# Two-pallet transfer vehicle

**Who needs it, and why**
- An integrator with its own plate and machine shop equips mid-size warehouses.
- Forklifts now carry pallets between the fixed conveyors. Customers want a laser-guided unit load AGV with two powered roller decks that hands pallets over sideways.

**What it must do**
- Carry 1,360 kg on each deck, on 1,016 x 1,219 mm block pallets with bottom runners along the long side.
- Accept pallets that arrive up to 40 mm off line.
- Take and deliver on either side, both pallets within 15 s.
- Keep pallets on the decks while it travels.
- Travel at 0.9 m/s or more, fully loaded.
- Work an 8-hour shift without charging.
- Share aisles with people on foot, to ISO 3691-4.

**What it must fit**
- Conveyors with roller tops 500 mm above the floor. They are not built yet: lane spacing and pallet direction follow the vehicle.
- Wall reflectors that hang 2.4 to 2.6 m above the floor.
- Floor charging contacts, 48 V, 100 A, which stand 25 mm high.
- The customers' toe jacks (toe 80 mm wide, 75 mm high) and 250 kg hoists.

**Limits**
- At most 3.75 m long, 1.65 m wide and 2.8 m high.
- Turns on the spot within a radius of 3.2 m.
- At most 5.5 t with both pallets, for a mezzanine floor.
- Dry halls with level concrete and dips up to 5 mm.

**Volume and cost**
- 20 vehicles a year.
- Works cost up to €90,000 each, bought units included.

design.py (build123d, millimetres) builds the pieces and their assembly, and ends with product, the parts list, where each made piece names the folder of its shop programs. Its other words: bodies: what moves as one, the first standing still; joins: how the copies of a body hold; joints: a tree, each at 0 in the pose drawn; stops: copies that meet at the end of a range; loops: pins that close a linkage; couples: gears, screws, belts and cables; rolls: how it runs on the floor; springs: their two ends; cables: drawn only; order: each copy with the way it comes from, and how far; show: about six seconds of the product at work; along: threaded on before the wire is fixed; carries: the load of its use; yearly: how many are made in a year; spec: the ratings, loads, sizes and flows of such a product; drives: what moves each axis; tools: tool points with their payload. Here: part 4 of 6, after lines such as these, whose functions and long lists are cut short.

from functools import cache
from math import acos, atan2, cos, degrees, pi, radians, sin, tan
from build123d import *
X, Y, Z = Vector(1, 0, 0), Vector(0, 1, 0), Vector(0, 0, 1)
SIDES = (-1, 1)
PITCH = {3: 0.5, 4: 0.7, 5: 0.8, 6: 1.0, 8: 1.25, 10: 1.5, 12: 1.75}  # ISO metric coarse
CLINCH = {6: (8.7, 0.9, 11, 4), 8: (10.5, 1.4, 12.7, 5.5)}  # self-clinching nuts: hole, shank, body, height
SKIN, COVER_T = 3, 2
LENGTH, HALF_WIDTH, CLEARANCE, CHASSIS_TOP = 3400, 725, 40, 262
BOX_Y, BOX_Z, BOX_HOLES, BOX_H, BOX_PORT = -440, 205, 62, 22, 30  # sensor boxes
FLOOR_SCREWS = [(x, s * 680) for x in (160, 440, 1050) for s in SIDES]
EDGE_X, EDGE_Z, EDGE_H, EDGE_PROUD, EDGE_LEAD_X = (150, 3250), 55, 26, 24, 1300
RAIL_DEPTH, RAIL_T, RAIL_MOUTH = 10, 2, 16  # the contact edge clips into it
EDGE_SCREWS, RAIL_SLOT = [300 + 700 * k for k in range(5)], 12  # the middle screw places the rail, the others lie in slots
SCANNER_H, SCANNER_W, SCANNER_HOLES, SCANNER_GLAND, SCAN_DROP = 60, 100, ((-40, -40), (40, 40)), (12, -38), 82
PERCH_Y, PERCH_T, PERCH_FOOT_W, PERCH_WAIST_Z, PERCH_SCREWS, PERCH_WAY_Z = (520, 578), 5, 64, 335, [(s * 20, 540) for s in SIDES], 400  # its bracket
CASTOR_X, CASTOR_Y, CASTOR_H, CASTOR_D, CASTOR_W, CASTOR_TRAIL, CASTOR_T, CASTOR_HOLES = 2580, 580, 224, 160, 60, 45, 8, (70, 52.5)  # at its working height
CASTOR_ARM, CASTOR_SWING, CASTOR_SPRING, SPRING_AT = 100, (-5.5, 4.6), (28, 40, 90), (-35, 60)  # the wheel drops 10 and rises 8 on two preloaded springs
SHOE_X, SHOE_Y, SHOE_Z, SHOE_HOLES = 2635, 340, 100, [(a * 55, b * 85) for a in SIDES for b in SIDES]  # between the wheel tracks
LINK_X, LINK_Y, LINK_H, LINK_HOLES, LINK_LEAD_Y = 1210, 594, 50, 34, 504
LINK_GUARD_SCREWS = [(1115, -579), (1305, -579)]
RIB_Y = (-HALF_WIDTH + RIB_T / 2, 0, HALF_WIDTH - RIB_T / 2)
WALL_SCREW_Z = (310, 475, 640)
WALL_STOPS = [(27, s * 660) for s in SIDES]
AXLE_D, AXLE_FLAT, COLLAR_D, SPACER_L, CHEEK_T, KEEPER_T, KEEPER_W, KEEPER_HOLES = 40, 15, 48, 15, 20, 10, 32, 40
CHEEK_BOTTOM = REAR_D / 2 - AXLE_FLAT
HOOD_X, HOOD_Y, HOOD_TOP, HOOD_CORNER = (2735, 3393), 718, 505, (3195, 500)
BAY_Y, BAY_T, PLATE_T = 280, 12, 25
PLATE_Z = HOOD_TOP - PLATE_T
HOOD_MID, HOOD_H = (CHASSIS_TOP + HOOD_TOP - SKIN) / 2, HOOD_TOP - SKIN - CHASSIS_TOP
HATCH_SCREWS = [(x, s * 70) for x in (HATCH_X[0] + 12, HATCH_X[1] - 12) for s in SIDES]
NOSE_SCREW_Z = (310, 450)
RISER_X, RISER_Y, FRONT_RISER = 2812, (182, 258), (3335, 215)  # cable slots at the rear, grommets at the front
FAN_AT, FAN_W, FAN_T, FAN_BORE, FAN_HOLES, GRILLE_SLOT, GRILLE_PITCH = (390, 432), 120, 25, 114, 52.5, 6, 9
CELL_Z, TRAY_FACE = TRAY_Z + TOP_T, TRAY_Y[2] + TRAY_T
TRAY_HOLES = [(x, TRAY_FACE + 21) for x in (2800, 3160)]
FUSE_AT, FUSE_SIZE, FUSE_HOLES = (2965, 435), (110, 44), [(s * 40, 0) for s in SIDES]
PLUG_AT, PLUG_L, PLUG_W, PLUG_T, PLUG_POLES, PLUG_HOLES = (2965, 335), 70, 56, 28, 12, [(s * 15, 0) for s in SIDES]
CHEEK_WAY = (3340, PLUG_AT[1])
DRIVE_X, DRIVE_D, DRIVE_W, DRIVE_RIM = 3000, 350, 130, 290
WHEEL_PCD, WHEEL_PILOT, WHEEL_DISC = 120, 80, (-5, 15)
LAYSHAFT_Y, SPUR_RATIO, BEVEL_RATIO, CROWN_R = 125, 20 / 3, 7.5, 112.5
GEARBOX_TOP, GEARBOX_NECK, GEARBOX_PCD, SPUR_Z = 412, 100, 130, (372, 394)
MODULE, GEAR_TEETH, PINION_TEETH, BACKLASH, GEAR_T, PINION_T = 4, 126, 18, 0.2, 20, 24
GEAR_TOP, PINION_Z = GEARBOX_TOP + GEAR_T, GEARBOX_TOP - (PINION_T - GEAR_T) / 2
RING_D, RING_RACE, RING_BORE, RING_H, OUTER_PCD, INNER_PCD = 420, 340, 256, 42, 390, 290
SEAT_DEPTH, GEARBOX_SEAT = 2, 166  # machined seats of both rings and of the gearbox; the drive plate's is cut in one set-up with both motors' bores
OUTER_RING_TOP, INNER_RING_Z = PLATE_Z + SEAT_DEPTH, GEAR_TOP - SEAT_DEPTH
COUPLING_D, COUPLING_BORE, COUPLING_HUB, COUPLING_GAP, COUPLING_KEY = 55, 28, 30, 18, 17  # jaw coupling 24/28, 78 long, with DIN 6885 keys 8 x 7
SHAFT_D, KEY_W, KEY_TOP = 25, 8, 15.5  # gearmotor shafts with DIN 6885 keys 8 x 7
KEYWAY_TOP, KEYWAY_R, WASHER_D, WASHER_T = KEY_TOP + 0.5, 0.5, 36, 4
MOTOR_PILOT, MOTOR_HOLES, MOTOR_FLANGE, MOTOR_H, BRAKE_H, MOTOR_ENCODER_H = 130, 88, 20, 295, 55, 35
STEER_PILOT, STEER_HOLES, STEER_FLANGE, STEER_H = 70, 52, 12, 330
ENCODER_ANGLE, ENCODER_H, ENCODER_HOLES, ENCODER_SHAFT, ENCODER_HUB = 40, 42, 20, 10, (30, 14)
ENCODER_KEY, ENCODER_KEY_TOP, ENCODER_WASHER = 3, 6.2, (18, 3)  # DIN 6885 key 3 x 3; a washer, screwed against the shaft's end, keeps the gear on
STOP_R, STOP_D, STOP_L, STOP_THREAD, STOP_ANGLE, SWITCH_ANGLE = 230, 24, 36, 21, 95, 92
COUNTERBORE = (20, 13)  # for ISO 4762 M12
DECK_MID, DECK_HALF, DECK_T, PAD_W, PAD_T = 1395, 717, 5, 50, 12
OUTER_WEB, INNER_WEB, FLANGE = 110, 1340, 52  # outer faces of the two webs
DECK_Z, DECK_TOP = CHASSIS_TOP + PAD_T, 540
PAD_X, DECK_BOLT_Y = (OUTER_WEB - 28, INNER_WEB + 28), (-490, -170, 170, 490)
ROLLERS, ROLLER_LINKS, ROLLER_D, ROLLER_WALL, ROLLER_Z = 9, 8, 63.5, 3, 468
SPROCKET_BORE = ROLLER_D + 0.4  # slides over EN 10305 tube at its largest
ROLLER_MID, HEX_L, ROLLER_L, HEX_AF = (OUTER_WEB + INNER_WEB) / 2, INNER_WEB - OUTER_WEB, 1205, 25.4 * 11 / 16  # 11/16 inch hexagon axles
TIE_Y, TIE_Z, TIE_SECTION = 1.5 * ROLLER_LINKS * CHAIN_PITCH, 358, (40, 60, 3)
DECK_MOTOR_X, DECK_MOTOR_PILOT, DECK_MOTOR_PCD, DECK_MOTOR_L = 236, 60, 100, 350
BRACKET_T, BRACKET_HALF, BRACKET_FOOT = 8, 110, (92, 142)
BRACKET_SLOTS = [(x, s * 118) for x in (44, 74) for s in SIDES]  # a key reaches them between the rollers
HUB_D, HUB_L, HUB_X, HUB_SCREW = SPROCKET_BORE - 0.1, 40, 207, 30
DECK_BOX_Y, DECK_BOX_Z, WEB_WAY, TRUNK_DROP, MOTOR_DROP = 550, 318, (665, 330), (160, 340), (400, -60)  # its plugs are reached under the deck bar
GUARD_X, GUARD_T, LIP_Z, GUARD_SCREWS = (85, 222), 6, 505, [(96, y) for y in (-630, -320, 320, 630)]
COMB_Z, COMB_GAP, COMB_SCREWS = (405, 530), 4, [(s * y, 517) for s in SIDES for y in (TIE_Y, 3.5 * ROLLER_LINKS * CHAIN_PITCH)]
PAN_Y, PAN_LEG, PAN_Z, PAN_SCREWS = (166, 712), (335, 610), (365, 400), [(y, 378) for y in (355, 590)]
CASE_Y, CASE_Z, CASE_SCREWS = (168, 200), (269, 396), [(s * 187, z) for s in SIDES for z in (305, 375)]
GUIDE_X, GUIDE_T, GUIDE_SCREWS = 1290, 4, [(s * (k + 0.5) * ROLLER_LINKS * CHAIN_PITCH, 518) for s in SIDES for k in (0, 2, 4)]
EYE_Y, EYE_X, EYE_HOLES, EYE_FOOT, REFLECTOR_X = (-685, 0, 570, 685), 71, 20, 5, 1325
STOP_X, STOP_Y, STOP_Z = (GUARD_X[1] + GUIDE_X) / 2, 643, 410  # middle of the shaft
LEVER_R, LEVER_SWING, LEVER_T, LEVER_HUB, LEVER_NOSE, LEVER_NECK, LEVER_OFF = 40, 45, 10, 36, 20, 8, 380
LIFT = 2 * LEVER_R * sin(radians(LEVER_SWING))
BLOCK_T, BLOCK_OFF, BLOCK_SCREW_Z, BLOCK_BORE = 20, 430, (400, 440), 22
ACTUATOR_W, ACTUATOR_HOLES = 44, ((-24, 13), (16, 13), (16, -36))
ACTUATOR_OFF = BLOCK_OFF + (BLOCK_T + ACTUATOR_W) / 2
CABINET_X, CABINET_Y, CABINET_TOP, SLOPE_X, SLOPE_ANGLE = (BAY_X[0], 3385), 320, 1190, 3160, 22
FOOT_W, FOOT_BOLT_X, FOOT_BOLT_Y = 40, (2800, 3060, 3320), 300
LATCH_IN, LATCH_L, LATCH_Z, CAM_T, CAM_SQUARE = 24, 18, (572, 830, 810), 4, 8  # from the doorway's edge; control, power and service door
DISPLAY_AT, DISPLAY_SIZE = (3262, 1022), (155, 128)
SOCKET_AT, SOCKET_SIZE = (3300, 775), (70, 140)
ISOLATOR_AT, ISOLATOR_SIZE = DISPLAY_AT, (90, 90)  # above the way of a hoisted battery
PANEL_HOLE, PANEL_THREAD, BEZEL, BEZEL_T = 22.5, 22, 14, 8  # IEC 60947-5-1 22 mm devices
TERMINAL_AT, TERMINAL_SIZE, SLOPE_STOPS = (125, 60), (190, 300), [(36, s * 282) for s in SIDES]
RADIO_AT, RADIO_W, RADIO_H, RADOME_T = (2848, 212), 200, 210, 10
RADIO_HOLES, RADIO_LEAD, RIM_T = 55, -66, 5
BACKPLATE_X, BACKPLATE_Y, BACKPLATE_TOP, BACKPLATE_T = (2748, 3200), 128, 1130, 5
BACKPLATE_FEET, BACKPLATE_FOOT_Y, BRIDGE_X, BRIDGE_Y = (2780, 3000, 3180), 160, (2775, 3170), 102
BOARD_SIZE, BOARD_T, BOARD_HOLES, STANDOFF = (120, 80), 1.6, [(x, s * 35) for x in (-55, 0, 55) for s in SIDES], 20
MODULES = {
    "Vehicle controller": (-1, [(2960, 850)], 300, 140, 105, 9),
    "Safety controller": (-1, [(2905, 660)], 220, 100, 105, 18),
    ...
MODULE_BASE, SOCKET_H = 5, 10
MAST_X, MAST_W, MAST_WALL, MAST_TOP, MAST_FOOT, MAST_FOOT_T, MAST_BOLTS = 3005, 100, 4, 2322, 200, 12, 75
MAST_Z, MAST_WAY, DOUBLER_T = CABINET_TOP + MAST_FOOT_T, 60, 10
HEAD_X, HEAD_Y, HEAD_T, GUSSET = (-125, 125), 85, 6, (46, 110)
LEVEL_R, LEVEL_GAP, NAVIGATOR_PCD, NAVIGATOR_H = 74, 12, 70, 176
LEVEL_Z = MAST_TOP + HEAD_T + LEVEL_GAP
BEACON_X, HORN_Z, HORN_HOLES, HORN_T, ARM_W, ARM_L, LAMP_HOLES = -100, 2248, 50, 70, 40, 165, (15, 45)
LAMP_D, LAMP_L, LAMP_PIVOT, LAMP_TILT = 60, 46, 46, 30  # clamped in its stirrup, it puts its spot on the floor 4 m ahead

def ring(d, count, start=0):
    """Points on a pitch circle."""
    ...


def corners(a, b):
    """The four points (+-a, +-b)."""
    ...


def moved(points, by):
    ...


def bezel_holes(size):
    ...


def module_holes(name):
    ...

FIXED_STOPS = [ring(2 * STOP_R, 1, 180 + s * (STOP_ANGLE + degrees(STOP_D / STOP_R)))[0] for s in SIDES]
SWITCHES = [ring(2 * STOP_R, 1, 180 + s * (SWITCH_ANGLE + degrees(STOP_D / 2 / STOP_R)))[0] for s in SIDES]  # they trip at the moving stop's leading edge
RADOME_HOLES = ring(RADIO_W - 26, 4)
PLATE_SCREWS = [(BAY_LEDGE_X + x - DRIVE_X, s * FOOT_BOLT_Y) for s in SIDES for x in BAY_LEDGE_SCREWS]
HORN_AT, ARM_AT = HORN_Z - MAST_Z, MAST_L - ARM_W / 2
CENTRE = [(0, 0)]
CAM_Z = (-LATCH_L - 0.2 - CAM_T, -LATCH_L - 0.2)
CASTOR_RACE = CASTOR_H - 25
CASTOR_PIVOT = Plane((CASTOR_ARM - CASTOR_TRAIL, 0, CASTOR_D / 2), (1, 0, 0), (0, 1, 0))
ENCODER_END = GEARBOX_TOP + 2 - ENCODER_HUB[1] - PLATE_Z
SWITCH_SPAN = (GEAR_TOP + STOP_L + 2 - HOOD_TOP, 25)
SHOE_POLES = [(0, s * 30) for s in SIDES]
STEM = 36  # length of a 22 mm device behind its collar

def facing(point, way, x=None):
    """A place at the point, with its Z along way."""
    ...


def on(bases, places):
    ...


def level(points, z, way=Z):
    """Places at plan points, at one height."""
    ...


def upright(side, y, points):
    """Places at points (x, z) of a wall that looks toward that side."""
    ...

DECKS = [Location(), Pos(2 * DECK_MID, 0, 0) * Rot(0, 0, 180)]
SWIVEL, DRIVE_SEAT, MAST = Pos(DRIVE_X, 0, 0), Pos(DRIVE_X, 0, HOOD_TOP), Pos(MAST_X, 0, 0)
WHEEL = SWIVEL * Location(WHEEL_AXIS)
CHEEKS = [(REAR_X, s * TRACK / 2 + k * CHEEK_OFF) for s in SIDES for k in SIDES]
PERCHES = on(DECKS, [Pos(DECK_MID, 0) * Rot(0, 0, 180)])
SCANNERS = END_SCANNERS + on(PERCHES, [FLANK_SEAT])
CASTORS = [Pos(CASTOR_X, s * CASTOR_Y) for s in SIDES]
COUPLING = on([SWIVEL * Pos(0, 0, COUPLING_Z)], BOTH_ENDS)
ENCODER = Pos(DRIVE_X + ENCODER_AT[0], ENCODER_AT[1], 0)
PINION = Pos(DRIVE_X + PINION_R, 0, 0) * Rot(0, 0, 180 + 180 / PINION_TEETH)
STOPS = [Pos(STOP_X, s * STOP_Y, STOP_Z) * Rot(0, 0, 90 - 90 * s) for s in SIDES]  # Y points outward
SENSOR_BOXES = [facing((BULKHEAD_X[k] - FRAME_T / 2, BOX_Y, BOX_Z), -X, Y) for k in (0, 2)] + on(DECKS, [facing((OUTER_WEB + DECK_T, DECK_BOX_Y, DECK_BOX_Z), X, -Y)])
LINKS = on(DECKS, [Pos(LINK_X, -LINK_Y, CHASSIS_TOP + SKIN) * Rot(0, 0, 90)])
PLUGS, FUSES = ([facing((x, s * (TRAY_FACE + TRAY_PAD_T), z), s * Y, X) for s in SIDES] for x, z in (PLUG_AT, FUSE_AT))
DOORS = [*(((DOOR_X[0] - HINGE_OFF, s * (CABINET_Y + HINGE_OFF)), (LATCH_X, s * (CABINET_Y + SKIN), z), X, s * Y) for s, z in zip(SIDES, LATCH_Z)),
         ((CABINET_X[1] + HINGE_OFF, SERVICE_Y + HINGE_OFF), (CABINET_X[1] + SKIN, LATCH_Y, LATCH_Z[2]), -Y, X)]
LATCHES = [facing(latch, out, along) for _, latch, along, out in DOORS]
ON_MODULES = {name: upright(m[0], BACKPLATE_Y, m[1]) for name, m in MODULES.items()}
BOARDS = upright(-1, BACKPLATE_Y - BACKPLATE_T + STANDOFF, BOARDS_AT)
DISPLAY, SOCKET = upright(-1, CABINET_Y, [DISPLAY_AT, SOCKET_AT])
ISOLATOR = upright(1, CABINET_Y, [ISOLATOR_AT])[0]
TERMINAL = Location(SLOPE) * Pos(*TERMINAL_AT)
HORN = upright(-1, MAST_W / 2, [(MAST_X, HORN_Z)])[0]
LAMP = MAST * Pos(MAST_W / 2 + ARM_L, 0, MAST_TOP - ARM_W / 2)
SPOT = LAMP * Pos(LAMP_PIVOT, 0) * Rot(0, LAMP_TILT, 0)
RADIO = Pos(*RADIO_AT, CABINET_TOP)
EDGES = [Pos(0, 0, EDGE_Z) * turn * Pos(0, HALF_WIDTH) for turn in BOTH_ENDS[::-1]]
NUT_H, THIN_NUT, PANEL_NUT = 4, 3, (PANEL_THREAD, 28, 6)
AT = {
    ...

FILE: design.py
    "Mast foot": [MAST * Pos(0, 0, CABINET_TOP)],
    "Mast gusset": on([MAST], [*(Rot(0, 0, 90 * k) * Pos(MAST_W / 2, 0, MAST_Z) for k in range(4)), *(Pos(-MAST_W / 2, s * 35, MAST_TOP) * Rot(0, 180, 0) for s in SIDES)]),
    "Mast head": [MAST * Pos(0, 0, MAST_TOP)],
    "Mast arm": [MAST * Pos(MAST_W / 2, 0, MAST_TOP - ARM_W / 2)],
    "Levelling plate": [MAST * Pos(0, 0, LEVEL_Z)],
    "Levelling stud": on([MAST], level(ring(2 * LEVEL_R, 3), MAST_TOP + 30.5)),
    "Levelling nut": on([MAST], [at for z in (MAST_TOP + HEAD_T, LEVEL_Z - THIN_NUT, LEVEL_Z + HEAD_T) for at in level(ring(2 * LEVEL_R, 3), z)]),
    "Navigation scanner": [MAST * Pos(0, 0, LEVEL_Z + HEAD_T)],
    "Horn": [HORN],
    "Warning lamp": [SPOT],
    "Lamp stirrup": [LAMP],
    "Safety scanner": SCANNERS,
    "Scanner head": on(SCANNERS, [Pos(0, 0, -SCANNER_H)]),
    "Edge rail": EDGES,
    "Contact edge": EDGES,
    "Sensor box": SENSOR_BOXES,
    "Station link": LINKS,
    "Floor grommet": on(DECKS, level([MOTOR_DROP, (LINK_X, -LINK_LEAD_Y)], CHASSIS_TOP + COVER_T)),
    "Trunk grommet": on(DECKS, level([TRUNK_DROP], CHASSIS_TOP + COVER_T)),
    "Tie grommet": on(DECKS, [facing((OUTER_WEB, s * TIE_Y, TIE_Z), -X) for s in SIDES]),
    "Tube grommet": on(DECKS, [facing((STOP_X + ACTUATOR_OFF, s * (TIE_Y + TIE_SECTION[0] / 2), TIE_Z), s * Y) for s in SIDES]),
    "Web grommet": on(DECKS, [facing((OUTER_WEB, *WEB_WAY), -X)]),
    "Plate grommet": level(WALL_STOPS, CHASSIS_TOP) + [MAST * Pos(0, 0, MAST_TOP + HEAD_T)],
    "Bracket grommet": on(PERCHES, [facing((0, PERCH_Y[1], PERCH_WAY_Z), Y)]),
    "Roof grommet": [RADIO * Pos(0, RADIO_LEAD)],
    "Mast grommet": [facing((MAST_X + s * MAST_W / 2, 0, z), s * X) for s, z in zip(SIDES, (HORN_Z, MAST_Z + ARM_AT))],
    "Cheek grommet": [at for s in SIDES for at in upright(s, BAY_Y, [CHEEK_WAY])],
    "Riser grommet": level([(FRONT_RISER[0], s * FRONT_RISER[1]) for s in SIDES], HOOD_TOP),
    "Clinch nut M6": [facing((x, s * (HOOD_Y - SKIN), HOOD_MID + z), -s * Y) for s in SIDES for x, z in HATCH_SCREWS],
    "Clinch nut M8": on(DECKS, level(GUARD_SCREWS, DECK_TOP - DECK_T, -Z)),
    "Charging shoe": [Pos(SHOE_X, SHOE_Y, SHOE_Z)],
    "Shoe contact": [Pos(SHOE_X, SHOE_Y + y, SHOE_Z) for _, y in SHOE_POLES],
}

# What each set of screws fastens: the screw, and the places of its heads. All but those of covers are set with medium threadlocker
FASTENINGS = {
    "keepers": ("Cap screw M10x25", level([p for at in CHEEKS for p in moved([(s * KEEPER_HOLES, 0) for s in SIDES], at)], CHEEK_BOTTOM - KEEPER_T, -Z)),
    "drive wheel": ("Cap screw M12x35", on([WHEEL], level(ring(WHEEL_PCD, 6), WHEEL_DISC[0], -Z))),
    "drive plate": ("Cap screw M12x30", on([DRIVE_SEAT], level(PLATE_SCREWS, -COUNTERBORE[1]))),
    "steering gear": ("Cap screw M10x35", on([SWIVEL], level(ring(GEARBOX_PCD, 8, 22.5), GEAR_TOP))),
    "inner ring": ("Cap screw M12x45", on([SWIVEL], level(ring(INNER_PCD, 12, 15), INNER_RING_Z + RING_H - COUNTERBORE[1]))),
    "outer ring": ("Cap screw M12x40", on([DRIVE_SEAT], level(ring(OUTER_PCD, 12, 15), -COUNTERBORE[1]))),
    "moving stop": ("Cap screw M12x35", on([SWIVEL], level([(-STOP_R, 0)], GEARBOX_TOP, -Z))),
    "fixed stops": ("Cap screw M12x30", on([DRIVE_SEAT], level(FIXED_STOPS, -COUNTERBORE[1]))),
    "traction motor": ("Cap screw M12x40", on([DRIVE_SEAT], level(corners(MOTOR_HOLES, MOTOR_HOLES), MOTOR_FLANGE))),
    "steering motor": ("Cap screw M8x25", on(AT["Steering gearmotor"], level(corners(STEER_HOLES, STEER_HOLES), STEER_FLANGE))),
    "pinion": ("Cap screw M8x25", on([PINION], level(CENTRE, PINION_Z - WASHER_T, -Z))),
    "encoder": ("Cap screw M5x35", on([ENCODER], level([(0, s * ENCODER_HOLES) for s in SIDES], HOOD_TOP))),
    "encoder gear": ("Cap screw M4x10", on(AT["Encoder washer"], level(CENTRE, -ENCODER_WASHER[1], -Z))),
    "couplings": ("Set screw M5x10", on(COUPLING, [facing((COUPLING_KEY + 10, 0, -(COUPLING_GAP + COUPLING_HUB) / 2), X)])),
    "castors": ("Cap screw M10x30", on(CASTORS, level(corners(*CASTOR_HOLES), CASTOR_H - CASTOR_T, -Z))),
    "end scanners": ("Cap screw M6x70", on(SCANNERS[:2], level(SCANNER_HOLES, -SCANNER_H, -Z))),
    "flank scanners": ("Cap screw M6x65", on(SCANNERS[2:], level(SCANNER_HOLES, -SCANNER_H, -Z))),
    "scanner brackets": ("Cap screw M6x16", on(PERCHES, level(PERCH_SCREWS, CHASSIS_TOP + PERCH_T))),
    "shoe": ("Cap screw M8x25", on(AT["Charging shoe"], level(SHOE_HOLES, -10, -Z))),
    "edges": ("Button screw M5x8", [at for s in SIDES for at in upright(s, HALF_WIDTH + RAIL_T, [(x, EDGE_Z) for x in EDGE_SCREWS])]),
    "chassis boxes": ("Cap screw M5x30", on(SENSOR_BOXES[:2], level([(s * BOX_HOLES, 0) for s in SIDES], BOX_H))),
    "deck boxes": ("Cap screw M5x30", on(SENSOR_BOXES[2:], level([(s * BOX_HOLES, 0) for s in SIDES], BOX_H))),
    "strap": ("Button screw M5x16", on(AT["Antistatic strap"], [facing((-SKIN, 0, BOX_Z), -X)])),
    "floor covers": ("Button screw M6x10", on(DECKS, level(FLOOR_SCREWS, CHASSIS_TOP + COVER_T))),
    "link guards": ("Button screw M6x10", on(DECKS, level(LINK_GUARD_SCREWS, CHASSIS_TOP + SKIN))),
    "links": ("Cap screw M4x16", on(LINKS, level([(0, s * LINK_HOLES) for s in SIDES], EYE_FOOT))),
    "motor brackets": ("Flange screw M10x25", on(AT["Motor bracket"], level(BRACKET_SLOTS, BRACKET_T))),
    "deck motors": ("Flange screw M10x20", on(AT["Deck gearmotor"], level(ring(DECK_MOTOR_PCD, 4, 45), BRACKET_T))),
    "hubs": ("Set screw M8x16", on(AT["Sprocket hub"], [facing((KEY_TOP + 16, 0, HUB_SCREW), X)])),
    "decks": ("Cap screw M12x20", on(DECKS, level([(x, y) for x in PAD_X for y in DECK_BOLT_Y], DECK_Z + DECK_T))),
    "roller axles": ("Flange screw M10x20", on(AT["Roller axle"], [Pos(0, 0, HEX_L / 2 + DECK_T)])),
    "guards": ("Button screw M8x20", on(DECKS, level(GUARD_SCREWS, DECK_TOP + GUARD_T))),
    "combs": ("Button screw M6x8", on(DECKS, [facing((GUARD_X[1] - GUARD_T - COVER_T, y, z), -X) for y, z in COMB_SCREWS])),
    "pans": ("Button screw M5x8", on(DECKS, [facing((OUTER_WEB + DECK_T + COVER_T, s * y, z), X) for s in SIDES for y, z in PAN_SCREWS])),
    "drive guards": ("Button screw M5x8", on(DECKS, [facing((OUTER_WEB + DECK_T + COVER_T, y, z), X) for y, z in CASE_SCREWS])),
    "guides": ("Button screw M6x10", on(DECKS, [facing((INNER_WEB + GUIDE_T, y, z), X) for y, z in GUIDE_SCREWS])),
    "photocells": ("Cap screw M4x10", on(AT["Photocell"], level([(0, s * EYE_HOLES) for s in SIDES], EYE_FOOT))),
    "reflectors": ("Cap screw M4x10", on(AT["Reflector"], level([(0, s * EYE_HOLES) for s in SIDES], EYE_FOOT))),
    "stop blocks": ("Button screw M8x20", on(on(DECKS, STOPS), [facing((s * BLOCK_OFF, HALF_WIDTH - STOP_Y, z - STOP_Z), Y) for s in SIDES for z in BLOCK_SCREW_Z])),
    "actuators": ("Cap screw M5x55", on(DECKS, [facing((STOP_X + ACTUATOR_OFF + ACTUATOR_W / 2, s * (STOP_Y + y), STOP_Z + z), X) for s in SIDES for y, z in ACTUATOR_HOLES])),
    "trays": ("Cap screw M10x16", level([(x, s * y) for s in SIDES for x, y in TRAY_HOLES], CELL_Z)),
    "plugs": ("Cap screw M6x30", on(PLUGS, level(PLUG_HOLES, PLUG_T - 4))),
    "fuses": ("Cap screw M6x30", on(FUSES, level(FUSE_HOLES, PLUG_T - 4))),
    "fans": ("Cap screw M4x30", on(AT["Hood fan"], level(corners(FAN_HOLES, FAN_HOLES), FAN_T))),
    "lids": ("Button screw M6x10", on(AT["Hood tab"], [Pos(0, 0, SKIN)])),
    "hatches": ("Button screw M6x10", [at for s in SIDES for at in upright(s, HOOD_Y + SKIN, moved(HATCH_SCREWS, (0, HOOD_MID)))]),
    "nose": ("Button screw M6x10", [facing((HOOD_X[1], s * (BAY_Y - BAY_T / 2), z), X) for s in SIDES for z in NOSE_SCREW_Z]),
    "rear cover": ("Button screw M6x10", [facing((0, y, z), -X) for y in RIB_Y for z in WALL_SCREW_Z]),
    "cabinet": ("Cap screw M10x35", level([(x, s * FOOT_BOLT_Y) for x in FOOT_BOLT_X for s in SIDES], PLATE_Z, -Z)),
    "backplates": ("Cap screw M8x25", level([(x, s * BACKPLATE_FOOT_Y) for x in BACKPLATE_FEET for s in SIDES], HOOD_TOP + BACKPLATE_T)),
    "bridges": ("Button screw M5x8", on(AT["Backplate bridge"], level([(0, s * BRIDGE_Y) for s in SIDES], SKIN))),
    "modules": ("Cap screw M5x10", [at for name in MODULES for at in on(ON_MODULES[name], level(module_holes(name), MODULE_BASE))]),
    "boards": ("Cap screw M3x8", on(BOARDS, level(BOARD_HOLES, BOARD_T))),
    "latches": ("Button screw M6x10", on(LATCHES, level(CENTRE, CAM_Z[0], -Z))),
    "bezels": ("Cap screw M3x12", [at for place, size in ((DISPLAY, DISPLAY_SIZE), (SOCKET, SOCKET_SIZE), (ISOLATOR, ISOLATOR_SIZE), (TERMINAL, TERMINAL_SIZE)) for at in on([place], level(bezel_holes(size), BEZEL_T))]),
    "radio": ("Cap screw M3x8", on([RADIO], level([(s * RADIO_HOLES, 0) for s in SIDES], EYE_FOOT))),
    "radome": ("Button screw M5x16", on(AT["Radome"], level(RADOME_HOLES, RADOME_T))),
    "mast": ("Cap screw M10x25", on([MAST], level(corners(MAST_BOLTS, MAST_BOLTS), MAST_Z))),
    "horn": ("Cap screw M4x10", on([HORN], level([(0, s * HORN_HOLES) for s in SIDES], 6))),
    "lamp": ("Cap screw M4x10", on([LAMP], level([(-x, 0) for x in LAMP_HOLES], ARM_W / 2 + EYE_FOOT))),
    "lamp pivot": ("Cap screw M6x10", on([SPOT], [facing((0, s * (LAMP_D / 2 + 1 + SKIN), 0), s * Y) for s in SIDES])),
    "navigator": ("Cap screw M6x16", on([MAST], level(ring(NAVIGATOR_PCD, 3, 60), LEVEL_Z, -Z))),
}
SCREWS = {}  # the names of the copies in each set
for use, (screw, places) in FASTENINGS.items():
    SCREWS[use] = [f"{screw}-{len(AT.setdefault(screw, [])) + k + 1}" for k in range(len(places))]
    AT[screw] += places


# ---------------------------------------------------------------- parts list

WHITE, BLACK, YELLOW, GREY, DRIVE_PAINT = "#f3f0e2 paint", "#141414 paint", "#e6d83c paint", "#6b6e70 paint", "#2c3a4a paint"
DARK, TREAD = "#1b1b1d plastic", "#a9713c rubber"
GALVANISED, S355, C45, ALLOY = "galvanised steel DX51D", "structural steel S355", "steel C45", "alloy steel 42CrMo4"

# Units that are bought whole and drawn as several pieces, without their balls, teeth and windings
REAR_WHEEL = "load wheel 250 x 100, polyurethane on cast iron, 1800 kg travelling, 2800 kg at a standstill"
DRIVE_WHEEL = "drive wheel 350 x 130, polyurethane on cast iron, 2800 kg"
WHEEL_BALL_BEARING = "ball bearing 6208-2RS"
ROLLER_BEARING = "sealed conveyor ball bearing 58 with 11/16 inch hexagon bore"
STOP_BEARING = "spherical plain bearing GE 15 C, maintenance-free"
SLEWING_RING = "sealed four-point ball slewing bearing 420 x 256 x 52"
GEARBOX = "swivelling spur and bevel wheel gearbox 50:1 in oil bath"
TRACTION_MOTOR = "induction motor 48 V 3 kW 2750 rpm with 20 N m spring-applied brake and a safety encoder with two separate quadrature outputs"
STEERING_MOTOR = "DC motor 48 V 600 W with planetary gear 60:1 and quadrature encoder"
STEERING_ENCODER = "multiturn absolute safety encoder 24 V, CANopen Safety, 58 mm, keyed shaft"
DECK_GEARMOTOR = "DC motor 48 V 500 W with planetary gear 40:1 and holding brake"
STOP_ACTUATOR = "DC motor 24 V 30 W with self-locking worm gear, 12 rpm, hollow shaft and two limit switches"
SAFETY_SCANNER = "safety laser scanner 24 V 6 W"
CHARGING_SHOE = "sprung charging collector 48 V 100 A, two poles"
SPOT_LAMP = "LED floor spot lamp 24 V 6 W with swivel stirrup"
CASTOR = "spring-loaded stabiliser swivel castor 160 x 60, polyurethane, 900 kg, 1.2 kN at working height, 0.1 kN/mm, 18 mm travel"
BATTERY = "lead traction battery 24 V, 12 cells 3 PzS 240, with insulated links"
BATTERY_PLUG = "keyed battery connector 175 A, both halves"
LATCH = "quarter-turn cabinet latch M22x1 with 8 mm square, sprung, with stops"


def made(folder, finish, material="mild steel S235", **more):
    return {"folder": folder, "material": material, "finish": finish, **more}


def bought(name, grams, finish, material="steel", **more):
    return {"bought": name, "grams": grams, "finish": finish, "material": material, **more}


def thread(male, d, pitch, z0, z1, at=(0, 0)):
    return {"male": male, "d": d, "pitch": pitch, "from": [*at, z0], "to": [*at, z1]}


def tapped(d, points, z0, z1):
    return [thread(False, d, PITCH[d], z0, z1, at) for at in points]


STEM_THREAD = [thread(True, PANEL_THREAD, 1, 0, -STEM)]

PIECES = {
    "Side plate": made("side_plate", WHITE),
    "End plate": made("end_plate", WHITE),
    "Bulkhead": made("bulkhead", WHITE),
    "Cable duct": made("cable_duct", WHITE),
    "Wheel cheek": made("wheel_cheek", WHITE),
    "Bay cheek": made("bay_cheek", WHITE),
    "Bay ledge": made("bay_ledge", WHITE),
    "Plate dowel": {"bought": "ISO2338 10x24"},
    "Bay back": made("bay_back", WHITE),
    "Battery floor": made("battery_floor", WHITE),
    "Jack pad": made("jack_pad", WHITE),
    "Castor plate": made("castor_plate", WHITE),
    "Castor shim": made("castor_shim", "zinc steel", GALVANISED),
    "Castor head": bought(CASTOR, 2800, "zinc steel"),
    "Castor fork": bought(CASTOR, 3400, "zinc steel"),
    "Castor arm": bought(CASTOR, 900, "zinc steel"),
    "Castor spring": bought(CASTOR, 180, "blackened steel", "spring steel"),
    "Castor wheel": bought(CASTOR, 4200, TREAD, "polyurethane"),
    "Scanner shelf": made("scanner_shelf", WHITE),
    "Scanner bracket": made("scanner_bracket", BLACK),
    "Shoe bracket": made("shoe_bracket", WHITE),
    "Top plate": made("top_plate", WHITE),
    "Deck pad": made("deck_pad", WHITE),
    "Centre pad": made("centre_pad", WHITE),
    "Motor pad": made("motor_pad", WHITE),
    "Lid ledge": made("lid_ledge", WHITE),
    "Drive plate": made("drive_plate", WHITE, threads=[thread(False, 12, 1, 0, -PLATE_T, at) for at in SWITCHES]),
    "Rear rib": made("rear_rib", WHITE),
    "Rear wall": made("rear_wall", WHITE),
    "Rear cover": made("rear_cover", WHITE),
    "Hood wall": made("hood_wall", WHITE),
    "Left hood wall": made("left_hood_wall", WHITE),
    "Hood fan": bought("brushless fan 120 x 25, 24 V 4 W, 100 m3/h, non-sparking (Ex ec IIC), with tacho", 180, DARK, "PBT-GF30"),
    "Hood tab": made("hood_tab", WHITE),
    "Hood lid": made("hood_lid", WHITE),
    "Lid liner": made("lid_liner", DARK, "ABS"),
    "Battery hatch": made("battery_hatch", WHITE),
    "Nose cover": made("nose_cover", WHITE),
    "Floor cover": made("floor_cover", "zinc steel", GALVANISED),
    "Link guard": made("link_guard", WHITE),
    "Antistatic strap": made("antistatic_strap", "black rubber", "rubber EPDM"),
    "Tray floor": made("tray_floor", GREY),
    "Tray wall": made("tray_wall", GREY),
    "Tray side": made("tray_side", GREY),
    "Tray ear": made("tray_ear", GREY),
    "Tray pad": made("tray_pad", GREY),
    "Battery": bought(BATTERY + ", right-hand layout", 180000, "#34383c plastic", "PP"),
    "Left battery": bought(BATTERY + ", left-hand layout", 180000, "#34383c plastic", "PP"),
    "Battery plug": bought(BATTERY_PLUG, 175, "#2f5fa8 plastic", "PC"),
    "Lead plug": bought(BATTERY_PLUG, 175, "#2f5fa8 plastic", "PC"),
    "Rear axle": made("rear_axle", "blackened steel", C45),
    "Rear wheel": bought(REAR_WHEEL, 11400, GREY, "cast iron"),
    "Rear tyre": bought(REAR_WHEEL, 1750, TREAD, "polyurethane"),
    "Wheel bearing inner": bought(WHEEL_BALL_BEARING, 160, "steel"),
    "Wheel bearing outer": bought(WHEEL_BALL_BEARING, 210, "steel"),
    "Wheel spacer": made("wheel_spacer", "zinc steel"),
    "Axle keeper": made("axle_keeper", "zinc steel"),
    "Slewing outer ring": bought(SLEWING_RING, 13500, "blackened steel", threads=tapped(12, ring(OUTER_PCD, 12, 15), 0, -RING_H)),
    "Slewing inner ring": bought(SLEWING_RING, 11500, "blackened steel"),
    "Steering gear": made("steering_gear", "steel", ALLOY),
    "Gear dowel": {"bought": "ISO2338 10x24"},
    "Ring dowel": {"bought": "ISO2338 10x24"},
    "Steering stop": made("steering_stop", "zinc steel", C45),
    "Gearbox housing": bought(GEARBOX, 38000, DRIVE_PAINT, "cast iron", threads=tapped(10, ring(GEARBOX_PCD, 8, 22.5), GEARBOX_TOP + SEAT_DEPTH, GEARBOX_TOP - 17)),
    "Gearbox input pinion": bought(GEARBOX, 800, "steel"),
    "Gearbox layshaft": bought(GEARBOX, 6400, "steel"),
    "Gearbox wheel shaft": bought(GEARBOX, 11200, "steel", threads=tapped(12, ring(WHEEL_PCD, 6), WHEEL_DISC[1], 35)),
    "Pinion foot bearing": bought(GEARBOX, 70, "steel"),
    "Pinion neck bearing": bought(GEARBOX, 190, "steel"),
    "Layshaft bearing": bought(GEARBOX, 200, "steel"),
    "Taper roller bearing": bought(GEARBOX, 540, "steel"),
    "Wheel shaft seal": bought(GEARBOX, 60, "black rubber", "rubber NBR"),
    "Drive wheel": bought(DRIVE_WHEEL, 19000, GREY, "cast iron"),
    "Drive tyre": bought(DRIVE_WHEEL, 4800, TREAD, "polyurethane"),
    "Traction motor": bought(TRACTION_MOTOR, 30000, DRIVE_PAINT),
    "Traction rotor": bought(TRACTION_MOTOR, 12000, "steel"),
    "Coupling hub": bought("jaw coupling hub 24/28, 30 long, bore 28 with keyway", 470, "blackened steel",
                           threads=[{"male": False, "d": 5, "pitch": PITCH[5], **{end: [x, 0, -(COUPLING_GAP + COUPLING_HUB) / 2] for end, x in (("from", COUPLING_D / 2), ("to", COUPLING_KEY + 0.3))}}]),
    "Coupling spider": bought("jaw coupling spider 24/28, 92 Shore A, 35 N m", 20, "#d9a21f rubber", "polyurethane"),
    "Traction brake": bought(TRACTION_MOTOR, 5000, "zinc steel"),
    "Brake disc": bought(TRACTION_MOTOR, 500, "blackened steel"),
    "Traction encoder": bought(TRACTION_MOTOR, 250, DARK, "aluminium"),
    "Encoder disc": bought(TRACTION_MOTOR, 20, "steel"),
    "Steering gearmotor": bought(STEERING_MOTOR, 14000, DRIVE_PAINT),
    "Steering shaft": bought(STEERING_MOTOR, 800, "steel", threads=tapped(8, CENTRE, PINION_Z + 1 - HOOD_TOP, PINION_Z + 23 - HOOD_TOP)),
    "Steering pinion": made("steering_pinion", "steel", ALLOY),
    "Pinion washer": made("pinion_washer", "zinc steel"),
    "Steering encoder": bought(STEERING_ENCODER, 300, "aluminium", "aluminium", threads=tapped(5, [(0, s * ENCODER_HOLES) for s in SIDES], 0, -13)),
    "Encoder shaft": bought(STEERING_ENCODER, 40, "steel", threads=tapped(4, CENTRE, ENCODER_END, ENCODER_END + 10)),
    "Encoder gear": made("encoder_gear", "white plastic", "acetal (POM)"),
    "Encoder washer": made("encoder_washer", "zinc steel"),
    "Steering limit switch": bought("inductive proximity switch M12x1 24 V, range 4 mm, break output", 35, "chrome", "brass", threads=[thread(True, 12, 1, SWITCH_SPAN[0], SWITCH_SPAN[1] - 10)]),
    "Switch nut": bought("lock nut M12x1", 4, "chrome", "brass", threads=[thread(False, 12, 1, 0, NUT_H)]),
    "Outer frame": made("outer_frame", BLACK),
    "Inner frame": made("inner_frame", BLACK),
    "Deck bar": made("deck_bar", BLACK),
    "Deck tie": made("deck_tie", BLACK),

    "Stop sill": made("stop_sill", BLACK, S355),
    "Roller tube": made("roller_tube", "zinc steel", S355),
    "Roller axle": made("roller_axle", "zinc steel"),
    "Roller bearing shell": bought(ROLLER_BEARING, 190, "zinc steel"),
    "Roller bearing race": bought(ROLLER_BEARING, 110, "steel"),
    "Sprocket": bought(f"weldable plate sprocket ANSI 60A16 with hardened teeth, bore {SPROCKET_BORE:g}", 370, "zinc steel"),
    "Roller chain": bought("roller chain ANSI 60, loop of 32 links", 930, "blackened steel"),
    "Drive chain": bought("roller chain ANSI 60, loop of 30 links", 870, "blackened steel"),
    "Motor bracket": made("motor_bracket", BLACK),
    "Deck gearmotor": bought(DECK_GEARMOTOR, 15500, DRIVE_PAINT, threads=tapped(10, ring(DECK_MOTOR_PCD, 4, 45), 0, -18)),
    "Deck motor shaft": bought(DECK_GEARMOTOR, 600, "steel"),
    "Sprocket hub": made("sprocket_hub", "zinc steel"),
    "Chain guard": made("chain_guard", YELLOW),
    "Guard flare": made("guard_flare", YELLOW),
    "Guard cap": made("guard_cap", YELLOW),
    "Finger comb": made("finger_comb", BLACK),
    "Chain pan": made("chain_pan", BLACK),
    "Left chain pan": made("left_chain_pan", BLACK),
    "Drive guard": made("drive_guard", BLACK),
    "Centre guide": made("centre_guide", WHITE),
    "Guide flare": made("guide_flare", WHITE),
    "Photocell": bought("retro-reflective photocell 24 V 1 W", 80, DARK, "ABS"),
    "Reflector": bought("prism reflector on a foot", 25, "#3a2a22 plastic", "ABS"),
    "Stop blade": made("stop_blade", "zinc steel", S355),
    "Stop shaft": made("stop_shaft", "zinc steel", S355),
    "Stop lever": made("stop_lever", "zinc steel", S355),
    "Stop key": bought("parallel key DIN 6885 A 5x5x36", 7, "steel"),
    "Stop block": made("stop_block", "blackened steel"),
    "Left stop block": made("left_stop_block", "blackened steel"),
    "Stop bearing inner": bought(STOP_BEARING, 13, "steel"),
    "Stop bearing outer": bought(STOP_BEARING, 12, "steel"),
    "Stop actuator": bought(STOP_ACTUATOR, 1700, DARK, "aluminium"),
    "Actuator quill": bought(STOP_ACTUATOR, 110, "steel"),
    "Cabinet shell": made("cabinet_shell", WHITE),
    "Control side": made("control_side", WHITE),
    "Power side": made("power_side", WHITE),
    "Cabinet foot": made("cabinet_foot", WHITE),
    "Mast doubler": made("mast_doubler", WHITE),
    "Control door": made("control_door", WHITE),
    "Power door": made("power_door", WHITE),
    "Service door": made("service_door", WHITE),
    "Door pane": made("door_pane", "clear", "acrylic"),
    "Hinge pin": bought("weld-on lift-off hinge 80 x 12, pin half", 45, WHITE),
    "Hinge socket": bought("weld-on lift-off hinge 80 x 12, socket half", 50, WHITE),
    "Latch housing": bought(LATCH, 40, DARK, "zinc", threads=[thread(True, PANEL_THREAD, 1, 0, -LATCH_L)]),
    "Latch spindle": bought(LATCH, 25, DARK, "zinc", threads=tapped(6, CENTRE, CAM_Z[0] + 0.3, CAM_Z[0] + 12)),
    "Latch cam": bought("cranked cam for a quarter-turn latch, grip 6", 30, "zinc steel"),
    "Latch nut": bought("latch nut M22x1", 12, "zinc steel", threads=[thread(False, PANEL_THREAD, 1, 0, PANEL_NUT[2])]),
    "Control backplate": made("control_backplate", BLACK),
    "Power backplate": made("power_backplate", "zinc steel"),
    "Backplate bridge": made("backplate_bridge", "zinc steel", GALVANISED),
    "Deck board": made("deck_board", DARK, "FR4"),
    "Board standoff": {"bought": "STANDOFF M3x20"},
    "Vehicle controller": bought("vehicle controller 24 V 25 W with CAN and Ethernet", 2800, "#77756c paint", "aluminium"),
    "Safety controller": bought("two-channel safety controller 24 V 10 W with motion monitor and brake output", 900, "#55544c plastic", "PC"),
    "IO module": bought("CAN input and output module 24 V 5 W", 600, "#55544c plastic", "PC"),
    "Traction controller": bought("AC motor controller 48 V 250 A with safe torque off", 3200, "aluminium", "aluminium"),
    "Motor controller": bought("motor controller 48 V 40 A with brake output and safe torque off", 1100, "aluminium", "aluminium"),
    "Contactor": bought("contactor 48 V 200 A with mirror contact, coil 24 V", 900, DARK, "PA6-GF30"),
    "Precharge unit": bought("precharge relay with 22 ohm resistor 48 V, coil 24 V", 250, DARK, "PA6-GF30"),
    "Main fuse": bought("fuse 160 A 80 V in a sealed, ignition-protected holder (IP67)", 300, DARK, "PA6-GF30"),
    "Charge fuse": bought("fuse 100 A 80 V in a covered holder", 300, DARK, "PA6-GF30"),
    "Branch fuses": bought("covered fuse block 80 V, 50 A, 16 A and 10 A", 250, DARK, "PA6-GF30"),
    "Converter": bought("isolated DC converter 48 V to 24 V 15 A with fused outputs", 1300, "aluminium", "aluminium"),
    "Stop converter": bought("isolated DC converter 48 V to 24 V 10 A with two outputs", 900, "aluminium", "aluminium"),
    "Display": bought("status display 24 V 4 W", 600, DARK, "ABS"),
    "Pendant socket": bought("pendant socket, 16 poles, with cover", 300, DARK, "aluminium"),
    "Isolator": bought("battery isolator switch 48 V 250 A", 500, "#b5241c plastic", "PA6-GF30"),
    "Touch terminal": bought("touch terminal 10 inch 24 V 12 W", 2200, DARK, "ABS"),
    "Stop button": bought("emergency stop button 22 mm, two break contacts, 24 V", 60, "#b5241c plastic", "PA6", threads=STEM_THREAD),
    "Push button": bought("lit push button 22 mm 24 V", 35, "#55544c plastic", "PA6", threads=STEM_THREAD),
    "Beacon": bought("LED beacon 22 mm panel mount 24 V 2 W", 60, "#8a6a40 plastic", "PC", threads=STEM_THREAD),
    "Panel nut": bought("panel nut M22x1", 4, DARK, "PA6", threads=[thread(False, PANEL_THREAD, 1, 0, PANEL_NUT[2])]),
    "Radio case": made("radio_case", WHITE),
    "Radio rim": made("radio_rim", WHITE),
    "Radome": made("radome", "#5c7d55 plastic", "ABS"),
    "Radio": bought("WLAN client 24 V 5 W with patch antenna", 400, GREY, "aluminium"),
    "Mast tube": made("mast_tube", WHITE),
    "Mast foot": made("mast_foot", WHITE),
    "Mast gusset": made("mast_gusset", WHITE),
    "Mast head": made("mast_head", WHITE, threads=tapped(6, ring(2 * LEVEL_R, 3), HEAD_T, 0)),
    "Mast arm": made("mast_arm", WHITE),
    "Levelling plate": made("levelling_plate", WHITE),
    "Levelling stud": {"bought": "ROD M6x30"},
    "Levelling nut": {"bought": "ISO4035 M6"},
    "Navigation scanner": bought("laser navigation scanner 24 V 25 W, 360 degrees, 8 Hz", 3300, "#15161f paint", "aluminium", threads=tapped(6, ring(NAVIGATOR_PCD, 3, 60), 0, 14)),
    "Horn": bought("warning sounder 24 V 5 W", 500, "#f4f2e8 plastic", "ABS"),
    "Warning lamp": bought(SPOT_LAMP, 350, GREY, "aluminium",
                           threads=[{"male": False, "d": 6, "pitch": PITCH[6], "from": [0, s * (LAMP_D / 2 + 1), 0], "to": [0, s * (LAMP_D / 2 - 9), 0]} for s in SIDES]),
    "Lamp stirrup": bought(SPOT_LAMP, 180, GREY),
    "Safety scanner": bought(SAFETY_SCANNER, 900, BLACK, "aluminium"),
    "Scanner head": bought(SAFETY_SCANNER, 300, DARK, "PC"),
    "Edge rail": bought("aluminium mounting rail 26 x 10 for a contact edge, 3100 mm, slotted", 800, "#f6f3e4 paint", "aluminium"),
    "Contact edge": bought("clip-in safety contact edge 3100 mm, 24 V", 1100, "#f6f3e4 rubber", "rubber EPDM"),
    "Sensor box": bought("sensor distribution box, 8 keyed M12 sockets, 24 V", 300, DARK, "PA6"),
    "Station link": bought("optical data link 24 V 2 W", 150, DARK, "ABS"),
    "Floor grommet": bought("cable grommet for a 32 hole in 2 sheet", 5, "black rubber", "rubber EPDM"),
    "Trunk grommet": bought("cable grommet for a 32 hole in 8 plate", 8, "black rubber", "rubber EPDM"),
    "Tie grommet": bought("cable grommet for a 26 hole in 5 plate", 5, "black rubber", "rubber EPDM"),
    "Tube grommet": bought("cable grommet for a 24 hole in 3 sheet", 4, "black rubber", "rubber EPDM"),
    "Web grommet": bought("cable grommet for a 50 hole in 5 plate", 10, "black rubber", "rubber EPDM"),
    "Plate grommet": bought("cable grommet for a 24 hole in 6 plate", 5, "black rubber", "rubber EPDM"),
    "Bracket grommet": bought("cable grommet for a 24 hole in 5 plate", 5, "black rubber", "rubber EPDM"),
    "Roof grommet": bought("cable grommet for a 24 hole in 3 sheet", 4, "black rubber", "rubber EPDM"),
    "Mast grommet": bought("cable grommet for a 16 hole in 4 wall", 2, "black rubber", "rubber EPDM"),
    "Cheek grommet": bought("cable grommet for a 50 hole in 12 plate", 16, "black rubber", "rubber EPDM"),
    "Riser grommet": bought("cable sleeve for a 50 hole in 25 plate", 24, "black rubber", "rubber EPDM"),
    "Clinch nut M6": {"bought": "CLINCH M6"},
    "Clinch nut M8": bought("self-clinching nut M8", 4, "zinc steel", threads=tapped(8, CENTRE, CLINCH[8][3], -CLINCH[8][1])),
    "Charging shoe": bought(CHARGING_SHOE, 2600, DARK, "PA6-GF30"),
    "Shoe contact": bought(CHARGING_SHOE, 420, "copper", "copper"),
    "Button screw M5x8": {"bought": "ISO7380 M5x8", "finish": "zinc steel"},
    "Button screw M5x16": {"bought": "ISO7380 M5x16", "finish": "zinc steel"},
    "Button screw M6x8": {"bought": "ISO7380 M6x8", "finish": "zinc steel"},
    "Button screw M6x10": {"bought": "ISO7380 M6x10", "finish": "zinc steel"},
    "Button screw M8x20": {"bought": "ISO7380 M8x20", "finish": "zinc steel"},
    "Cap screw M3x8": {"bought": "ISO4762 M3x8"},
    "Cap screw M3x12": {"bought": "ISO4762 M3x12"},
    "Cap screw M4x10": {"bought": "ISO4762 M4x10"},
    "Cap screw M4x16": {"bought": "ISO4762 M4x16"},
    "Cap screw M4x30": {"bought": "ISO4762 M4x30"},
    "Cap screw M5x10": {"bought": "ISO4762 M5x10"},
    "Cap screw M5x30": {"bought": "ISO4762 M5x30"},
    "Cap screw M5x35": {"bought": "ISO4762 M5x35"},
    "Cap screw M5x55": {"bought": "ISO4762 M5x55"},
    "Cap screw M6x10": {"bought": "ISO4762 M6x10"},
    "Cap screw M6x16": {"bought": "ISO4762 M6x16"},
    "Cap screw M6x30": {"bought": "ISO4762 M6x30"},
    "Cap screw M6x65": {"bought": "ISO4762 M6x65"},
    "Cap screw M6x70": {"bought": "ISO4762 M6x70"},
    "Cap screw M8x25": {"bought": "ISO4762 M8x25"},
    "Cap screw M10x16": {"bought": "ISO4762 M10x16"},
    "Cap screw M10x25": {"bought": "ISO4762 M10x25"},
    "Cap screw M10x30": {"bought": "ISO4762 M10x30"},
    "Cap screw M10x35": {"bought": "ISO4762 M10x35"},
    "Cap screw M12x20": {"bought": "ISO4762 M12x20"},
    "Cap screw M12x30": {"bought": "ISO4762 M12x30"},
    "Cap screw M12x35": {"bought": "ISO4762 M12x35"},
    "Cap screw M12x40": {"bought": "ISO4762 M12x40"},
    "Cap screw M12x45": {"bought": "ISO4762 M12x45"},
    "Flange screw M10x20": bought("flanged button screw ISO 7380-2 M10x20", 22, "zinc steel", threads=[thread(True, 10, PITCH[10], 0, -20)]),
    "Flange screw M10x25": bought("flanged button screw ISO 7380-2 M10x25", 22, "zinc steel", threads=[thread(True, 10, PITCH[10], 0, -25)]),
    "Set screw M5x10": {"bought": "ISO4026 M5x10"},
    "Set screw M8x16": {"bought": "ISO4026 M8x16"},
}


# ---------------------------------------------------------------- bodies, joins and joints

def each(piece, *numbers):
    """Names of a piece's copies: all, or those numbered."""
    return [f"{piece}-{k}" for k in numbers or range(1, len(AT[piece]) + 1)]


def share(names, k, count=2):
    """The k-th of count equal shares."""
    size = len(names) // count
    return names[k * size:(k + 1) * size]


def joined(how, firsts, seconds):
    """Each of firsts with its share of seconds, or with the only one."""
    return [[a, seconds[k * len(seconds) // len(firsts)], how] for k, a in enumerate(firsts)]


def place_of(copy):
    piece, number = copy.rsplit("-", 1)
    return AT[piece][int(number) - 1]


def xyz(v):
    return [round(c, 4) for c in v]


def axis_of(copy):
    return Plane(place_of(copy)).z_dir


def hinge(name, copy, carrier="frame", **more):
    """A hinge about the Z axis of that copy, which moves the body of its own name."""
    return {"name": name, "type": "hinge", "on": carrier, "moves": name, "at": xyz(place_of(copy).position), "axis": xyz(axis_of(copy)), **more}


DECK_NAMES, SIDE_NAMES = ("rear", "front"), ("right", "left")
ROLLER_NAMES = [f"{deck} roller {k + 1}" for deck in DECK_NAMES for k in range(ROLLERS)]
STOP_NAMES = [f"{deck} {side} stop" for deck, sides in zip(DECK_NAMES, (SIDE_NAMES, SIDE_NAMES[::-1])) for side in sides]
BLADE_NAMES = [name.replace("stop", "blade") for name in STOP_NAMES]
DOOR_NAMES = ("control", "power", "service")
DOOR_FRAMES = ("Control side-1", "Power side-1", "Cabinet shell-1")
DOOR_SWINGS = (92, 92, 185)  # the side doors come to the front deck's frame, the service door to the cabinet's corner
BATTERIES = ("Battery-1", "Left battery-1")
HOOD_WALLS = ["Hood wall-1", "Left hood wall-1"]
STOP_BLOCKS = [name for pair in zip(each("Left stop block"), each("Stop block")) for name in pair]
MIDDLE = ROLLERS // 2


def sprocket(deck, roller, lane):
    """The sprocket on a roller in one of the chain lanes; with roller None, that on the motor."""
    return share(each("Sprocket"), deck)[-1 if roller is None else -2 if lane == 2 else 2 * roller + lane]


def sprockets(deck, roller):
    return [sprocket(deck, roller, lane) for lane in range(3 if roller == MIDDLE else 2)]


def outward(stop):
    return Y if place_of(f"Stop shaft-{stop + 1}").position.Y > 0 else -Y


def nose(stop):
    """The middle of a lever's nose, in its window of the blade."""
    return (place_of(f"Stop lever-{2 * stop + 1}") * Pos(0, LEVER_R)).position


BODIES = {
    "frame": each("Side plate"),
    "steering": ["Slewing inner ring-1", "Steering gear-1", "Gear dowel-1", "Ring dowel-1", "Steering stop-1", "Gearbox housing-1", "Pinion foot bearing-1", "Pinion neck bearing-1", *each("Layshaft bearing"),
                 *each("Taper roller bearing"), "Wheel shaft seal-1", *SCREWS["steering gear"], *SCREWS["inner ring"], *SCREWS["moving stop"]],
    "traction": ["Drive wheel-1", "Drive tyre-1", "Gearbox wheel shaft-1", *SCREWS["drive wheel"]],
    "layshaft": ["Gearbox layshaft-1"],
    "traction rotor": ["Traction rotor-1", "Gearbox input pinion-1", "Brake disc-1", "Encoder disc-1", *each("Coupling hub"), "Coupling spider-1", *SCREWS["couplings"]],
    "steering pinion": ["Steering shaft-1", "Steering pinion-1", "Pinion washer-1", *SCREWS["pinion"]],
    "steering encoder": ["Encoder shaft-1", "Encoder gear-1", "Encoder washer-1", *SCREWS["encoder gear"]],
    **{f"{side} wheel": [f"Rear wheel-{k + 1}", f"Rear tyre-{k + 1}", *share(each("Wheel bearing outer"), k)] for k, side in enumerate(SIDE_NAMES)},
    **{f"{deck} deck": [f"Deck motor shaft-{k + 1}", f"Sprocket hub-{k + 1}", sprocket(k, None, 2), SCREWS["hubs"][k]] for k, deck in enumerate(DECK_NAMES)},
    **{name: [f"Roller tube-{k + 1}", *each("Roller bearing shell", 2 * k + 1, 2 * k + 2), *sprockets(*divmod(k, ROLLERS))] for k, name in enumerate(ROLLER_NAMES)},
    **{name: [*(f"{piece}-{k + 1}" for piece in ("Stop shaft", "Stop key", "Actuator quill")), *share(each("Stop lever"), k, 4), *share(each("Stop bearing inner"), k, 4)] for k, name in enumerate(STOP_NAMES)},
    **{name: [f"Stop blade-{k + 1}"] for k, name in enumerate(BLADE_NAMES)},
    **{f"{side} castor": [f"Castor fork-{k + 1}"] for k, side in enumerate(SIDE_NAMES)},
    **{f"{side} castor arm": [f"Castor arm-{k + 1}"] for k, side in enumerate(SIDE_NAMES)},
    **{f"{side} castor wheel": [f"Castor wheel-{k + 1}"] for k, side in enumerate(SIDE_NAMES)},
    **{f"{name} door": [f"{name.title()} door-1", *share(each("Hinge socket"), k, 3), f"Latch housing-{k + 1}", f"Latch nut-{k + 1}", *each("Door pane")[k:]] for k, name in enumerate(DOOR_NAMES)},
    **{f"{name} latch": [f"Latch spindle-{k + 1}", f"Latch cam-{k + 1}", SCREWS["latches"][k]] for k, name in enumerate(DOOR_NAMES)},
}

JOINS = [
    # MIG fillet welds, stitched on thin sheet and along the sills; the beads are not drawn
    *([a, b, "weld"] for a in each("Bulkhead") + each("End plate") for b in each("Side plate")),
    *([a, b, "weld"] for a in each("Cable duct") for b in each("Bulkhead", 1, 2, 3, 4)),
    *([a, b, "weld"] for a in each("Wheel cheek") for b in each("Bulkhead", 1, 2)),
    *([a, b, "weld"] for a in each("Bay cheek") for b in ("Bulkhead-5", "End plate-2", "Bay back-1")),
    *joined("weld", each("Bay ledge"), each("Bay cheek")),
    *joined("weld", each("Battery floor"), each("Side plate")),
    *joined("weld", each("Battery floor"), each("Bay cheek")),
    *joined("weld", each("Scanner shelf"), each("End plate")),
    ["Shoe bracket-1", "Bulkhead-5", "weld"],
    *joined("weld", each("Castor plate"), ["Bulkhead-5"]),
    *joined("weld", each("Castor plate"), each("Side plate")),
    *joined("weld", each("Jack pad"), each("End plate")),
    *joined("weld", each("Jack pad"), 2 * each("Side plate")),
    *joined("weld", each("Lid ledge"), ["Drive plate-1"]),
    *joined("weld", each("Side plate") + each("End plate") + each("Bulkhead") + each("Deck pad") + each("Centre pad") + each("Motor pad") + each("Rear rib") + HOOD_WALLS, ["Top plate-1"]),
    *joined("weld", each("Rear rib"), ["Rear wall-1"]),
    *joined("weld", each("Hood tab"), HOOD_WALLS),
    *(join for a, b in (("wall", "floor"), ("side", "floor"), ("side", "wall"), ("ear", "wall"), ("pad", "side")) for join in joined("weld", each(f"Tray {a}"), each(f"Tray {b}"))),
    *(join for frame in ("Outer frame", "Inner frame") for piece in ("Deck tie", "Deck bar", "Stop sill") for join in joined("weld", each(piece), each(frame))),
    *joined("weld", each("Stop sill"), each("Deck bar")),
    *joined("weld", each("Stop lever"), each("Stop shaft")),
    *([s, f"Roller tube-{k + 1}", "weld"] for k in range(2 * ROLLERS) for s in sprockets(*divmod(k, ROLLERS))),
    *([sprocket(k, None, 2), f"Sprocket hub-{k + 1}", "weld"] for k in range(2)),
    *joined("weld", each("Guard cap"), each("Chain guard")),
    *joined("weld", each("Guard flare"), each("Chain guard")),
    *joined("weld", each("Guide flare"), each("Centre guide")),
    *joined("weld", each("Hinge pin"), DOOR_FRAMES),
    *joined("weld", each("Hinge socket"), [f"{name.title()} door-1" for name in DOOR_NAMES]),
    ["Door pane-1", "Control door-1", "glue"],
    *joined("glue", each("Lid liner"), each("Hood lid")),
    *joined("snap", each("Contact edge"), each("Edge rail")),
    *joined("weld", ["Control side-1", "Power side-1", "Mast doubler-1", "Radio case-1"], ["Cabinet shell-1"]),
    *joined("weld", each("Cabinet foot"), ["Control side-1", "Power side-1"]),
    ["Radio rim-1", "Radio case-1", "weld"],
    *joined("weld", ["Mast foot-1", "Mast head-1", "Mast arm-1", *each("Mast gusset")], ["Mast tube-1"]),
    *joined("press", each("Roller bearing shell"), each("Roller tube")),
    *joined("press", each("Wheel bearing outer"), each("Rear wheel")),
    *joined("press", each("Stop bearing outer"), STOP_BLOCKS),
    ["Gear dowel-1", "Gearbox housing-1", "press"],
    *joined("press", each("Plate dowel"), each("Bay ledge")),
    *joined("press", each("Ring dowel"), ["Slewing inner ring-1", "Slewing outer ring-1"]),
    # Self-clinching parts hold by the sheet that flows into their undercut, which is not drawn
    *joined("press", each("Board standoff"), ["Control backplate-1"]),
    *joined("press", each("Clinch nut M6"), HOOD_WALLS),
    *joined("press", each("Clinch nut M8"), each("Outer frame")),
    *joined("rests", BATTERIES, each("Tray floor")),  # the cells stand packed tight in their tray
]

JOINTS = [
    hinge("steering", "Steering gear-1", range=[-90, 90]),
    hinge("traction", "Drive wheel-1", "steering"),
    hinge("layshaft", "Gearbox layshaft-1", "steering") | {"at": [DRIVE_X, LAYSHAFT_Y, SPUR_Z[0]]},
    hinge("traction rotor", "Traction rotor-1"),
    hinge("steering pinion", "Steering pinion-1"),
    hinge("steering encoder", "Encoder gear-1"),
    *(hinge(f"{side} wheel", f"Rear wheel-{k + 1}") for k, side in enumerate(SIDE_NAMES)),
    *(hinge(f"{deck} deck", sprocket(k, None, 2)) for k, deck in enumerate(DECK_NAMES)),
    *(hinge(name, f"Roller tube-{k + 1}") for k, name in enumerate(ROLLER_NAMES)),
    *(hinge(name, f"Stop shaft-{k + 1}", range=[0, 2 * LEVER_SWING]) | {"axis": xyz(outward(k).cross(Z))} for k, name in enumerate(STOP_NAMES)),
    *({"name": name, "type": "slide", "on": "frame", "moves": name, "at": xyz(nose(k)), "axis": xyz(Z), "range": [0, LIFT]} for k, name in enumerate(BLADE_NAMES)),
    *(hinge(f"{side} castor", f"Castor fork-{k + 1}") | {"at": xyz(CASTORS[k].position + Z * CASTOR_RACE)} for k, side in enumerate(SIDE_NAMES)),
    *(hinge(f"{side} castor arm", f"Castor arm-{k + 1}", f"{side} castor", range=list(CASTOR_SWING)) | {"at": xyz(CASTORS[k].position + CASTOR_PIVOT.origin), "axis": xyz(Y)} for k, side in enumerate(SIDE_NAMES)),
    *(hinge(f"{side} castor wheel", f"Castor wheel-{k + 1}", f"{side} castor arm") for k, side in enumerate(SIDE_NAMES)),
    *(hinge(f"{name} door", f"Hinge socket-{2 * k + 1}", range=[0, DOOR_SWINGS[k]], after={f"{name} latch": 90}, lifts_off=True, holds_by=[f"Latch cam-{k + 1}", DOOR_FRAMES[k]])
      | {"axis": xyz(DOORS[k][2].cross(DOORS[k][3]))} for k, name in enumerate(DOOR_NAMES)),
    *(hinge(f"{name} latch", f"Latch spindle-{k + 1}", f"{name} door", range=[0, 90], holds_by=[f"Latch spindle-{k + 1}", f"Latch housing-{k + 1}"])
      | {"axis": xyz(DOORS[k][2].cross(Z))} for k, name in enumerate(DOOR_NAMES)),
]


def chain_couple(deck, roller):
    """A roller follows its neighbour toward the middle, and the middle one the motor."""
    names = share(ROLLER_NAMES, deck)
    if roller == MIDDLE:
        return {"follows": names[roller], "drive": f"{DECK_NAMES[deck]} deck", "between": [sprocket(deck, roller, 2), sprocket(deck, None, 2)], "belt": f"Drive chain-{deck + 1}"}
    driver = roller + (1 if roller < MIDDLE else -1)
    loop = min(roller, driver)
    return {"follows": names[roller], "drive": names[driver], "between": [sprocket(deck, k, loop % 2) for k in (roller, driver)], "belt": share(each("Roller chain"), deck)[loop]}


COUPLES = [
    {"follows": "layshaft", "drive": "traction", "ratio": BEVEL_RATIO, "between": ["Gearbox layshaft-1", "Gearbox wheel shaft-1"], "unit": True},
    {"follows": "traction rotor", "drive": "layshaft", "ratio": -SPUR_RATIO, "between": ["Gearbox input pinion-1", "Gearbox layshaft-1"], "unit": True},
    {"follows": "steering pinion", "drive": "steering", "ratio": -GEAR_TEETH / PINION_TEETH, "between": ["Steering pinion-1", "Steering gear-1"]},
    {"follows": "steering encoder", "drive": "steering", "ratio": -GEAR_TEETH / PINION_TEETH, "between": ["Encoder gear-1", "Steering gear-1"]},
    *(chain_couple(deck, roller) for deck in range(2) for roller in sorted(range(ROLLERS), key=lambda k: abs(k - MIDDLE))),
]

DRIVES = [
    {"joint": "traction", "by": ["Traction motor-1", "Traction rotor-1"], "rated": 460, "peak": 700, "speed": 330, "brake": True, "with": "steering"},
    {"joint": "steering", "by": ["Steering gearmotor-1", "Steering shaft-1"], "rated": 600, "peak": 750, "speed": 45},
    # 2.7 N m at 1800 rpm through 40:1 gives 0.15 m/s; a pallet asks 21 N m, 50 to start
    *({"joint": f"{deck} deck", "by": [f"Deck gearmotor-{k + 1}", f"Deck motor shaft-{k + 1}"], "rated": 80, "peak": 120, "speed": 270, "brake": True} for k, deck in enumerate(DECK_NAMES)),
    # Lifting the 11 kg blade asks 4.3 N m. A pallet's push goes into sill and blocks, not into the worm; the rollers ease a leaning pallet off before its stop is lowered.
    *({"joint": name, "by": [f"Stop actuator-{k + 1}", f"Actuator quill-{k + 1}"], "rated": 10, "peak": 15, "speed": 72, "brake": True} for k, name in enumerate(STOP_NAMES)),
]


# ---------------------------------------------------------------- order of assembly

def put(names, way, travel):
    return [{"put": names, "from": xyz(way), "travel": travel}]


def first(*names):
    return [{"put": list(names)}]


def singly(names, way, travel):
    return [step for name in names for step in put([name], way, travel)]


def axially(names, travel, sense=1):
    """Copies that each come along their own Z axis; those of one direction share a step."""
    ways = {}
    for name in names:
        ways.setdefault(tuple(xyz(axis_of(name) * sense)), []).append(name)
    return [step for way, some in ways.items() for step in put(some, way, travel)]


def screwed(*uses, part=(0, 1)):
    return [step for use in uses for step in axially(share(SCREWS[use], *part), int(FASTENINGS[use][0].split("x")[-1]) + 20)]


def group(name, steps, way, travel):
    """A subassembly that is built aside and then brought in."""
    return [{"group": name, "steps": steps}, *put([f"@{name}"], way, travel)]


def both_sides(piece, travel, sense=1):
    return [step for name, s in zip(each(piece), SIDES) for step in put([name], s * sense * Y, travel)]


def clinched(sheet, nuts, way, travel):
    """A sheet whose nuts are pressed in before it is welded."""
    return group(f"{sheet} with nuts", [*first(sheet), *axially(nuts, 20)], way, travel)


def chassis_steps():
    """The weldment; its ledges and pads are then machined from above, and it is painted and set on stands."""
    top = [*first("Top plate-1"), *put(each("Motor pad"), -Z, 30)]
    hoods = [step for k, wall in enumerate(HOOD_WALLS) for step in clinched(wall, share(each("Clinch nut M6"), k), Z, 260)]
    return [
        *first("Side plate-1"), *put(each("Bulkhead"), Y, 100), *put(["Side plate-2"], Y, 50), *put(each("Wheel cheek"), Z, 200),
        *put(each("Cable duct"), -X, 2700), *put(each("End plate"), Z, 250), *put(each("Bay cheek"), Z, 260), *put(each("Battery floor"), -Z, 50),
        *put(each("Scanner shelf") + each("Jack pad") + each("Castor plate"), Z, 180), *put(["Shoe bracket-1"], -Z, 100),
        *group("top", top, Z, 280), *put(["Bay back-1"], Z, 260), *put(each("Bay ledge"), Z, 50),
        *put(each("Rear rib"), Z, 50), *put(["Rear wall-1"], Z, 450), *hoods, *put(each("Hood tab"), Z, 30), *put(each("Deck pad") + each("Centre pad"), Z, 450),
    ]
